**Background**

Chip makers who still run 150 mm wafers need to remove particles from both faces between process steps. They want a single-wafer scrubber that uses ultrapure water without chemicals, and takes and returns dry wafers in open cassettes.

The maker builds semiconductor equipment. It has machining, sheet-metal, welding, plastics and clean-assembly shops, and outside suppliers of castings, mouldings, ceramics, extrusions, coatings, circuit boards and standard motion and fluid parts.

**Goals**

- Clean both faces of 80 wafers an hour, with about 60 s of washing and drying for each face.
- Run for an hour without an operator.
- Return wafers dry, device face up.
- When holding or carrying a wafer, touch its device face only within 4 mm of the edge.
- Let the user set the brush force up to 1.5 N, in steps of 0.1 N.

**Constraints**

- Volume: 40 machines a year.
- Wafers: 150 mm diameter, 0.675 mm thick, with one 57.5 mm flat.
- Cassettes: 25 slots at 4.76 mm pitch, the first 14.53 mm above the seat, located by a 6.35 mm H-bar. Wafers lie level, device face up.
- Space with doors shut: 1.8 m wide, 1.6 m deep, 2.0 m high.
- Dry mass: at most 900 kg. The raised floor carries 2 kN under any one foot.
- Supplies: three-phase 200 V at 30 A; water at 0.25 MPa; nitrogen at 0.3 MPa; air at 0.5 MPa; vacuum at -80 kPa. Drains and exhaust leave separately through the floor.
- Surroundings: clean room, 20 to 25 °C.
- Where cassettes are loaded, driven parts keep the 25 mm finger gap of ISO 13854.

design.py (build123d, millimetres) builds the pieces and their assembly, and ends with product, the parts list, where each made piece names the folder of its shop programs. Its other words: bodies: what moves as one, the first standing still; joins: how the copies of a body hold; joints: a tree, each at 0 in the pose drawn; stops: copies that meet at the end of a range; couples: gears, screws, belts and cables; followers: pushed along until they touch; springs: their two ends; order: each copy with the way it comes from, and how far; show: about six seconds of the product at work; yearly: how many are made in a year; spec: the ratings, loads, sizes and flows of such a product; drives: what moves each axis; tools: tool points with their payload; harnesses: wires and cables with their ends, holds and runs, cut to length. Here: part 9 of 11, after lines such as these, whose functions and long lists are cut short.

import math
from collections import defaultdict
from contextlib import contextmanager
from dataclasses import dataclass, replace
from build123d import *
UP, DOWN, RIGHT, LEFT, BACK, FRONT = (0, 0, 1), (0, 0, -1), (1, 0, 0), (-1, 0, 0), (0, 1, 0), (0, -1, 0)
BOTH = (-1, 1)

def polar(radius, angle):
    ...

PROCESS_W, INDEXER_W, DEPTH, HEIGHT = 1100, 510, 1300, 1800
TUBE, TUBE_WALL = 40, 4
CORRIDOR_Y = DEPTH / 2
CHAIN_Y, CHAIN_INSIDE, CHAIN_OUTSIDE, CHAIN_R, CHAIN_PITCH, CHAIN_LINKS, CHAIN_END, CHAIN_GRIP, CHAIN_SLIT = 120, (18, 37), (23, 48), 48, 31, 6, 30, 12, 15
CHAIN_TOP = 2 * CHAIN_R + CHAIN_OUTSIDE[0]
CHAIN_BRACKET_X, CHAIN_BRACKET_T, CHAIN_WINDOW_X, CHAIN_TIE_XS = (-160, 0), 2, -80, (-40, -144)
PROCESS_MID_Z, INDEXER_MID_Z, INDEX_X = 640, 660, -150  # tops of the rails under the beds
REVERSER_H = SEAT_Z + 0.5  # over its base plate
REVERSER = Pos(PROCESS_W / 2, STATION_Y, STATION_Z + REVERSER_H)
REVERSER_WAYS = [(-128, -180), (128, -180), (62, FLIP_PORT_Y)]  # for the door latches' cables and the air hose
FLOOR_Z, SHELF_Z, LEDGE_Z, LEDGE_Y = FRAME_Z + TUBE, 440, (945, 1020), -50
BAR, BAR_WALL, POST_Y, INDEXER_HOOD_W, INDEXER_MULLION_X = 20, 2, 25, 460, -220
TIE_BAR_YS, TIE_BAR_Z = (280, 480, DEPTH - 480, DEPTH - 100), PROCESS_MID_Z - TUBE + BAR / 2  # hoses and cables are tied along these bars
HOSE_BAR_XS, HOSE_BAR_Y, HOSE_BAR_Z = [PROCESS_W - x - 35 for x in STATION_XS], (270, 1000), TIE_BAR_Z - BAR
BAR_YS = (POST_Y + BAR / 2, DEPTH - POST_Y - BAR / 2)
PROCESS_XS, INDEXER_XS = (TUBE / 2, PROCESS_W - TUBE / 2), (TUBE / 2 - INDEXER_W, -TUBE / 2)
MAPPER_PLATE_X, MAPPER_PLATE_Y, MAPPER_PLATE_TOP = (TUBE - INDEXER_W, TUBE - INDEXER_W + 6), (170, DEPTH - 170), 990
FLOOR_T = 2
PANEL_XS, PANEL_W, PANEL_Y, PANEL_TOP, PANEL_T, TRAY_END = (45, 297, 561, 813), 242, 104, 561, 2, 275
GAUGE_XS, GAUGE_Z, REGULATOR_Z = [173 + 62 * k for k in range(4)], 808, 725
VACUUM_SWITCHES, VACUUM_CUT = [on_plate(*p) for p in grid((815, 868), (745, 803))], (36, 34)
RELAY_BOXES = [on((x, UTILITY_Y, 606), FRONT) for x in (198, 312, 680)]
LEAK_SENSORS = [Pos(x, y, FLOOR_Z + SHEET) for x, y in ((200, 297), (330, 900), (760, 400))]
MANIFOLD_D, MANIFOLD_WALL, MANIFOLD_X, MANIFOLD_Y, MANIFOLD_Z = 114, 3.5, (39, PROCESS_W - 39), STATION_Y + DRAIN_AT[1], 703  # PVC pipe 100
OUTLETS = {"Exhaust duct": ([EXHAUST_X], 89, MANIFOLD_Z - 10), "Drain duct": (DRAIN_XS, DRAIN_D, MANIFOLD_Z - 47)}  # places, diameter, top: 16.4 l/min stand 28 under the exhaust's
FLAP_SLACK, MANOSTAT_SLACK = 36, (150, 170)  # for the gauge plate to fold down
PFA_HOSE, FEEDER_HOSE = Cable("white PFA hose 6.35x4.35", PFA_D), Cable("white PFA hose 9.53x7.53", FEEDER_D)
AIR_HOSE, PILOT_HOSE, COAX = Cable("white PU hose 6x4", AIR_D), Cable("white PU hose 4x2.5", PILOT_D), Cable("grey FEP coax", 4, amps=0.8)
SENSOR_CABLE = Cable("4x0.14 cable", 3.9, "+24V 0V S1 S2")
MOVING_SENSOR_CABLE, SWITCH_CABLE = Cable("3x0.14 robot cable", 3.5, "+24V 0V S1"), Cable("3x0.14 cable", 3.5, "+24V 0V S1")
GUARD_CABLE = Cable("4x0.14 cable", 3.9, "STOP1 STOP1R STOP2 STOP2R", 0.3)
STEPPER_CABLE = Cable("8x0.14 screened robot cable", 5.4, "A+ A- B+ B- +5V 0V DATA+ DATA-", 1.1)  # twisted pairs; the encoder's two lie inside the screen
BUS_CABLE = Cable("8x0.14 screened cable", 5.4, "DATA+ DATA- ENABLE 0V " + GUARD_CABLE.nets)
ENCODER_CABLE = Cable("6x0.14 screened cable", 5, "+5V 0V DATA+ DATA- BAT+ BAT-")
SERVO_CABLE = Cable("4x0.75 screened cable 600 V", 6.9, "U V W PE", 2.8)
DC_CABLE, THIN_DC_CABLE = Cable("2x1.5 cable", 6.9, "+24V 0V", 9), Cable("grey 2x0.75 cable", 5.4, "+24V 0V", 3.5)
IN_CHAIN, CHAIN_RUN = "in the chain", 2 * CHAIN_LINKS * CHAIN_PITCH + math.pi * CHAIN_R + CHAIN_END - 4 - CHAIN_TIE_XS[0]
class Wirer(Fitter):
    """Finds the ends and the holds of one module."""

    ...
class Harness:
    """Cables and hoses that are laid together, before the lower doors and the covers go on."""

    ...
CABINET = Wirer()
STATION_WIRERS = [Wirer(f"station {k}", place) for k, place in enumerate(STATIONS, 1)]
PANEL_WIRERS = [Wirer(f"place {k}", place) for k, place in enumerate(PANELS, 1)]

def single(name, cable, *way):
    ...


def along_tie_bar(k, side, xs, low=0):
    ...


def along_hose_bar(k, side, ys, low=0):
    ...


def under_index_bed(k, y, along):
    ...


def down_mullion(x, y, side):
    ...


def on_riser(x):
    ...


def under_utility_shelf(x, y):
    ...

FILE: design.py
def lay_supplies():
    """Water goes to the hand valves, nitrogen and air to their regulators, vacuum to the rear islands and the indexer's."""
    fit, lines = CABINET, Harness("Supply hoses")
    trunk, front = [fit.breakout((HOSE_BAR_XS[0] + 24, 1020, HOSE_BAR_Z - 15), FRONT), *along_hose_bar(0, RIGHT, (930, 540, 360), low=6)], along_tie_bar(0, DOWN, (760, 560, 420))
    rise, corner = (915, 1160, 450), (865, 290, 555)
    lines.lay(FEEDER_HOSE, fit.end("Water branch", "out 1"), rise, *trunk, corner, *front[:2], (470, 225, 595), fit.end("Hand valve", "in", 0))
    lines.lay(FEEDER_HOSE, fit.end("Water branch", "out 2"), rise, *trunk, (910, 280, 584), fit.end("Hand valve", "in", 1))
    lines.lay(AIR_HOSE, fit.end("Air branch", "out 1"), 12, rise, *trunk, (930, 265, 585), (995, 200, 680), (1001, 105, 680), fit.end("Air regulator", "in"))

    def flap_loop(x):
        """From a regulator on the gauge plate to the upstand behind it."""
        return [(x, 98, 664), (x, 158, 698), FLAP_SLACK, on_riser(x)]

    on_duct = [[], [], *[[Wirer("front").pad(duct, (xs[-1], MANIFOLD_Y - d / 2, 470), FRONT, UP)] for duct, (xs, d, _) in OUTLETS.items()]]
    for k, (x, panel) in enumerate(zip(GAUGE_XS, PANEL_WIRERS)):
        lines.lay(PFA_HOSE, fit.end("Nitrogen branch", f"out {k + 1}"), rise, *trunk, *front, (x + 5, 225, 592), *flap_loop(x - 9)[::-1], fit.end("Gas regulator", "in", k))
        single(f"gauge {k + 1} hose", PILOT_HOSE, fit.end("Gas regulator", "gauge", k), (x, 128, 772), fit.end("Gauge case", "hose", k))
        inlet = panel.end("Water valves", "nitrogen")
        single(panel.name("nitrogen hose"), PFA_HOSE, fit.end("Gas regulator", "out", k), *flap_loop(x + 9), (x + 9, 200, 570), *on_duct[k], (inlet.at.X, 245, 320), inlet)
        gap = PANEL_XS[k // 2 * 2 + 1] + PANEL_W + 11
        single(panel.name("feed hose"), PFA_HOSE, fit.end("Hand valve", f"out {2 - k % 2}", k // 2), (gap + 8, 84, 580), (gap, 125, 540), (gap - 15, 215, 470), panel.point((178, 205, 385)),
               -40 * (k == 3), panel.end("Water regulator", "in"))
    one, two, three, four = STATION_WIRERS
    single("air readout hose", PILOT_HOSE, fit.end("Air regulator", "gauge"), (1030, 132, 752), (1058, 95, 775), fit.end("Air readout", "hose"))
    single("air main", AIR_HOSE, fit.end("Air regulator", "out"), (1015, 110, 672), (940, 180, 700), (790, 150, 770), two.end("Station island", "air on"))
    for a, b in zip(PANEL_WIRERS[::2], PANEL_WIRERS[1::2]):
        single(a.name("air link"), AIR_HOSE, a.end("Water valves", "air on"), a.point((190, 255, 285)), b.point((92, 255, 285)), b.end("Water valves", "air on"))
    single("rear air link", AIR_HOSE, three.end("Station island", "air on"), (1000, 1222, 680), *along_tie_bar(3, UP, (850, 620)), (360, 1222, 680), four.end("Station island", "air on"))
    single("station 3 vacuum hose", AIR_HOSE, fit.end("Vacuum branch", "out 1"), (965, 1240, 430), (1035, 1226, 760), three.end("Station island", "vacuum"))
    vacuum, ties = Harness("Vacuum hoses"), along_tie_bar(3, BACK, (780, 500, 200))

    def outside(y, z):
        """Round the rear edge of the mapper plate."""
        return (-430, 1190, z - 110), fit.bridge("Mapper plate", (MAPPER_PLATE_X[0], y, z), LEFT, (0, *polar(1, 125)))

    vacuum.lay(AIR_HOSE, fit.end("Vacuum branch", "out 2"), (900, 1235, 440), *ties[:2], (335, 1228, 680), four.end("Station island", "vacuum"))
    vacuum.lay(AIR_HOSE, fit.end("Vacuum branch", "out 3"), (900, 1215, 440), *ties, (60, 1215, 588), (-20, 1215, 588), under_index_bed(0, 1215, RIGHT), *outside(1088, 805), fit.end("Valve island", "vacuum"))
    single("indexer air hose", AIR_HOSE, one.end("Station island", "air on"), (50, 125, 815), (15, 160, 700), fit.tie("Process side rail", (12, 250, PROCESS_MID_Z), UP, BACK), (-40, 390, 625),
           *[under_index_bed(1, y, BACK) for y in (560, 780, 1000)], under_index_bed(0, 1130, (*polar(1, 150), 0)), *outside(1105, 830), fit.end("Valve island", "air"))
    from_rear = [(770, 880, 530), (740, 800, 590), *along_tie_bar(2, FRONT, (620, 300)), (205, 800, 612), (175, 770, 604), (183, 730, 586), *along_hose_bar(1, LEFT, (560, 380), low=4)]
    for k, (row, way) in enumerate((("front", [(200, 330, 530)]), ("rear", from_rear))):
        single(f"{row} exhaust hose", PILOT_HOSE, Wirer(row).end("Hose fitting", "hose"), *way, (110 - 20 * k, 230, 585), on_riser(100 - 18 * k), (94 - 10 * k, 180, 760 + 40 * k), MANOSTAT_SLACK[k], fit.end("Manostat", "hose", k))


def wire_reverser(fit):
    at = fit.point
    single("reverser motor cable", STEPPER_CABLE, fit.end("Gear motor case"), (555, 205, 890), (590, 150, 810), fit.end("Axis controller", "motor 4"))
    for k, (what, way) in enumerate((("wafer", [(556, 240, 930), (598, 175, 925)]), ("jaw", [(516, 150, 930), (550, 186, 912), (596, 162, 920)]))):
        single(f"reverser {what} sensor cable", SENSOR_CABLE, fit.end("Reverser sensor", k=k), *way, fit.end("Axis controller", f"input {k + 1}"))
    single("reverser air hose", PILOT_HOSE, STATION_WIRERS[1].end("Station island", "grip out"), (745, 130, 950), (680, 125, 970), (625, 95, 970),
           at((*REVERSER_WAYS[2], -REVERSER_H)), at((*REVERSER_WAYS[2], -25)), fit.end("Hose fitting", "hose"))
    single("reverser grip hose", PILOT_HOSE, fit.end("Hose fitting", "hose", 1), at((22, -98, 0)), at((62, -97, -14)), at((80, -110, -28)), fit.end("Cylinder 16x25 body", "out"))


def wire_instruments():
    """Each instrument goes to an input of the nearest controller, each door switch to one of its guard sockets."""
    fit, (left, right), middle, rear = CABINET, STATION_WIRERS[:2], Wirer("reverser"), Wirer("transfer")

    def to_input(name, cable, start, way, module, n):
        socket = module.end("Axis controller", f"guard {n}" if cable is GUARD_CABLE else f"input {n}")
        single(name, cable, start, *way, tuple(socket.at + socket.way * 30 + Vector(0, 0, -22)), socket)

    loom, onward = Harness("Gauge plate loom"), [under_utility_shelf(255, 158), (362, 170, 618), on_riser(387)]

    def to_station(n, start, *way):
        socket = left.end("Axis controller", f"input {n}")
        loom.lay(SENSOR_CABLE, start, *way, tuple(socket.at + Vector(6, 30, -30)), socket)

    flap = on_riser(122)
    for k in (0, 1):
        to_station(6 + k, fit.end("Manostat", k=k), (116, 180, 760 + 40 * k), MANOSTAT_SLACK[k], flap, (150, 175, 615), *onward)
        to_station(8 + k, fit.end("Leak amplifier", k=k), *([(345, 165, 600), onward[-1]] if k else [(185, 140, 620), *onward]))
        plug = fit.end("Ultrasonic generator", "control", k)
        to_input(f"generator {k + 1} control", replace(SENSOR_CABLE, kind="grey 4x0.14 cable"), plug, [tuple(plug.at + plug.way * 35 + Vector(0, 50, -15)), (540 + 180 * k, 195, 790)], middle, 4 + 5 * k)
    x = RELAY_BOXES[2].position.X
    to_input("leak amplifier 3 cable", SENSOR_CABLE, fit.end("Leak amplifier", k=2), [(x - 20, 190, 625), (x + 30, 195, 760)], middle, 10)
    down_duct = [[], *[[Wirer("front").pad(duct, (xs[-1] + s * d / 2, MANIFOLD_Y, 380), (s, 0, 0), UP)] for s, (duct, (xs, d, _)) in zip(BOTH, OUTLETS.items())]]
    for k in range(len(LEAK_SENSORS)):
        x, sensor = RELAY_BOXES[k].position.X, LEAK_SENSORS[k].position
        on_pan = [(sensor.X, 420, 200), fit.pad("Drip pan", (sensor.X, 520, sensor.Z), UP, BACK), (sensor.X, sensor.Y - 60, sensor.Z + 30)] if sensor.Y > CORRIDOR_Y else [(sensor.X, max(sensor.Y - 40, TRAY_END + 15), 250)]
        single(f"leak sensor {k + 1} cable", SWITCH_CABLE, fit.end("Leak amplifier", "sensor", k), (x + 20, 240, 560), *down_duct[k], *on_pan, fit.end("Leak sensor", k=k))
    loom, tie = Harness("Switch plate loom"), fit.bridge("Utility shelf", (943, 150, PROCESS_MID_Z + PANEL_T), UP, RIGHT)  # it keeps under the brush arm's loops
    for k in range(len(VACUUM_SWITCHES)):
        start, socket = fit.end("Vacuum switch", k=k), right.end("Axis controller", f"input {6 + k}")
        loom.lay(SENSOR_CABLE, start, tuple(start.at + Vector(-4, 24, -30)), (min(start.at.X + 25, 895), 130, 675), tie, (1005, 160, 690), tuple(socket.at + Vector(6, 30, -30)), socket)
    to_input("air readout cable", SENSOR_CABLE, fit.end("Air readout"), [(1068, 85, 803), (1060, 145, 825)], right, 10)
    to_input("door switch cable", GUARD_CABLE, fit.end("Door switch"), [(570, 120, 838)], middle, 4)
    for k, (way, s, n) in enumerate(((0, -1, 2), (0, 1, 3), (1, 1, 1))):
        x, y, _ = (REVERSER * Pos(*REVERSER_WAYS[way])).position
        below = [(x + 5, 150, 975), (x + 10, 170, 955)] if way else [(x + 10, 160, 965), (560, 185, 960)]
        to_input(f"door latch {k + 1} cable", GUARD_CABLE, Wirer("front").end("Door latch", k=k), [*down_mullion(x + 5 * s, POST_Y + BAR, BACK), (x, 62, 1100), (x, y, 1000), (x, 105, 972), *below], middle, n)
    for k, s in enumerate(BOTH):
        pads_down = down_mullion(PROCESS_W / 2 - s * BAR / 2, BAR_YS[1] - 7, (-s, 0, 0))
        to_input(f"rear latch {k + 1} cable", GUARD_CABLE, Wirer("rear").end("Door latch", k=k), [*pads_down, (550 - 14 * s, 1235, 1080), (520, 1160, 960)], rear, k + 1)


def wire_controllers():
    """The card rack's links and the 24 V go along the tie bars; in each row the 24 V passes from controller to controller."""
    fit = CABINET
    rows = (("front", along_tie_bar(0, UP, (150, 440, 790)), ("station 1", "reverser", "station 2"), fit.breakout((30, 370, 575), (0.6, -0.8, 0)), [(-50, 225, 720), (0, 135, 805)]),
            ("rear", along_tie_bar(2, BACK, (105, 340, 700)), ("station 4", "transfer", "station 3"), fit.breakout((15, 810, 570), (0.8, 0.6, 0)), [(20, 960, 615), (0, 1195, 720)]))
    over_shelf = {"front": [], "rear": [fit.bridge("Computer shelf", (-105, 610, SHELF_Z + FLOOR_T), UP, (*polar(1, 70), 0)), (-85, 665, 452)]}
    from_supply = {"front": [(-40, 700, 535), fit.pad("Process side rail", (15, 560, PROCESS_MID_Z - TUBE), DOWN, BACK)], "rear": [(-40, 730, 535)]}
    for row, ties, modules, entry, rise in rows:
        loom, controllers = Harness(f"{row.title()} controller loom"), [Wirer(module) for module in modules]
        for k, controller in enumerate(controllers):
            link = controller.end("Axis controller", "link")
            way = [(link.at.X + x, y, z) for x, y, z in rise]
            loom.lay(BUS_CABLE, fit.end("Card rack", controller.label), (-185, 460, 390), (-140, 505, 470), *over_shelf[row], entry, 4, *ties[: k + 1], *way, link)
            if k == 0:
                loom.lay(DC_CABLE, fit.end("Power supply", row), *from_supply[row], entry, ties[0], *way, controller.end("Axis controller", "supply"))
        for a, b in zip(controllers, controllers[1:]):
            start, end = a.end("Axis controller", "supply on"), b.end("Axis controller", "supply")
            y = start.at.Y + math.copysign(45, CORRIDOR_Y - start.at.Y)
            single(b.name("supply cable"), DC_CABLE, start, (start.at.X + 60, y, 808), (end.at.X - 60, y, 808), end)
        if row == "front":
            for k, way in enumerate(([(400, 215, 660), (440, 110, 665)], [(720, 250, 660), (775, 160, 670)])):
                loom.lay(THIN_DC_CABLE, fit.end("Power supply", f"generator {k + 1}"), *from_supply[row], entry, *ties[: k + 1], *way, fit.end("Ultrasonic generator", "supply", k))


def wire_servos():
    fit, loom = CABINET, Harness("Servo loom")
    rail = fit.breakout((INDEXER_XS[1], 1020, SHELF_Z + 20), BACK), fit.tie("Indexer side rail", (INDEXER_XS[1], 1100, SHELF_Z), UP, BACK)
    front, rear = ([*along_tie_bar(k, UP, (750, 420)), fit.breakout((185, TIE_BAR_YS[k], TIE_BAR_Z + 22), LEFT), *along_tie_bar(k, UP, [100])] for k in (1, 2))
    side = [(5, 500, 662), fit.pad("Process side rail", (0, 640, PROCESS_MID_Z - TUBE / 2), LEFT, (0, *polar(1, -20)))]
    for port, cable in (("power", SERVO_CABLE), ("encoder", ENCODER_CABLE)):
        def to_drive(piece, k, axis):
            socket = fit.end(piece, f"{port} {axis}", k)
            return *rail, (-70, 1215, 420), (socket.at.X + 70, 1240, socket.at.Z + 20), socket

        for k, (station, ties) in enumerate(zip(STATION_WIRERS, (front[2:], front, rear, rear[2:]))):
            y = ties[0].at.Y
            down = side if k < 2 else [(10, y + 25, 660), (-25, y + 120, 560)]
            loom.lay(cable, station.end("Spin servo case", port), station.point((0, 200, -205)), (ties[0].at.X + 70, y, 665), *ties, *down, *to_drive("Spin drive", k // 2, k % 2 + 1))
        loom.lay(cable, Wirer("transfer").end("Track servo case", port), (5, 510, 672), (-35, 560, 600), (-25, 800, 480), *to_drive("Transfer drive", 0, 1))


def through_chain(fit):
    """From the chain's fixed end to the bracket on the table, and up through its window."""
    fixed, (near, far) = fit.grip("Cable chain", (4 - CHAIN_END, CHAIN_Y, CHAIN_OUTSIDE[0] / 2), RIGHT), CHAIN_TIE_XS
    return fixed, IN_CHAIN, fit.bridge("Chain bracket", (near, CHAIN_Y, CHAIN_TOP + 1), DOWN, RIGHT), fit.bridge("Chain bracket", (far, CHAIN_Y - 12, CHAIN_TOP + 1 + CHAIN_BRACKET_T), UP, (*polar(1, 45), 0))
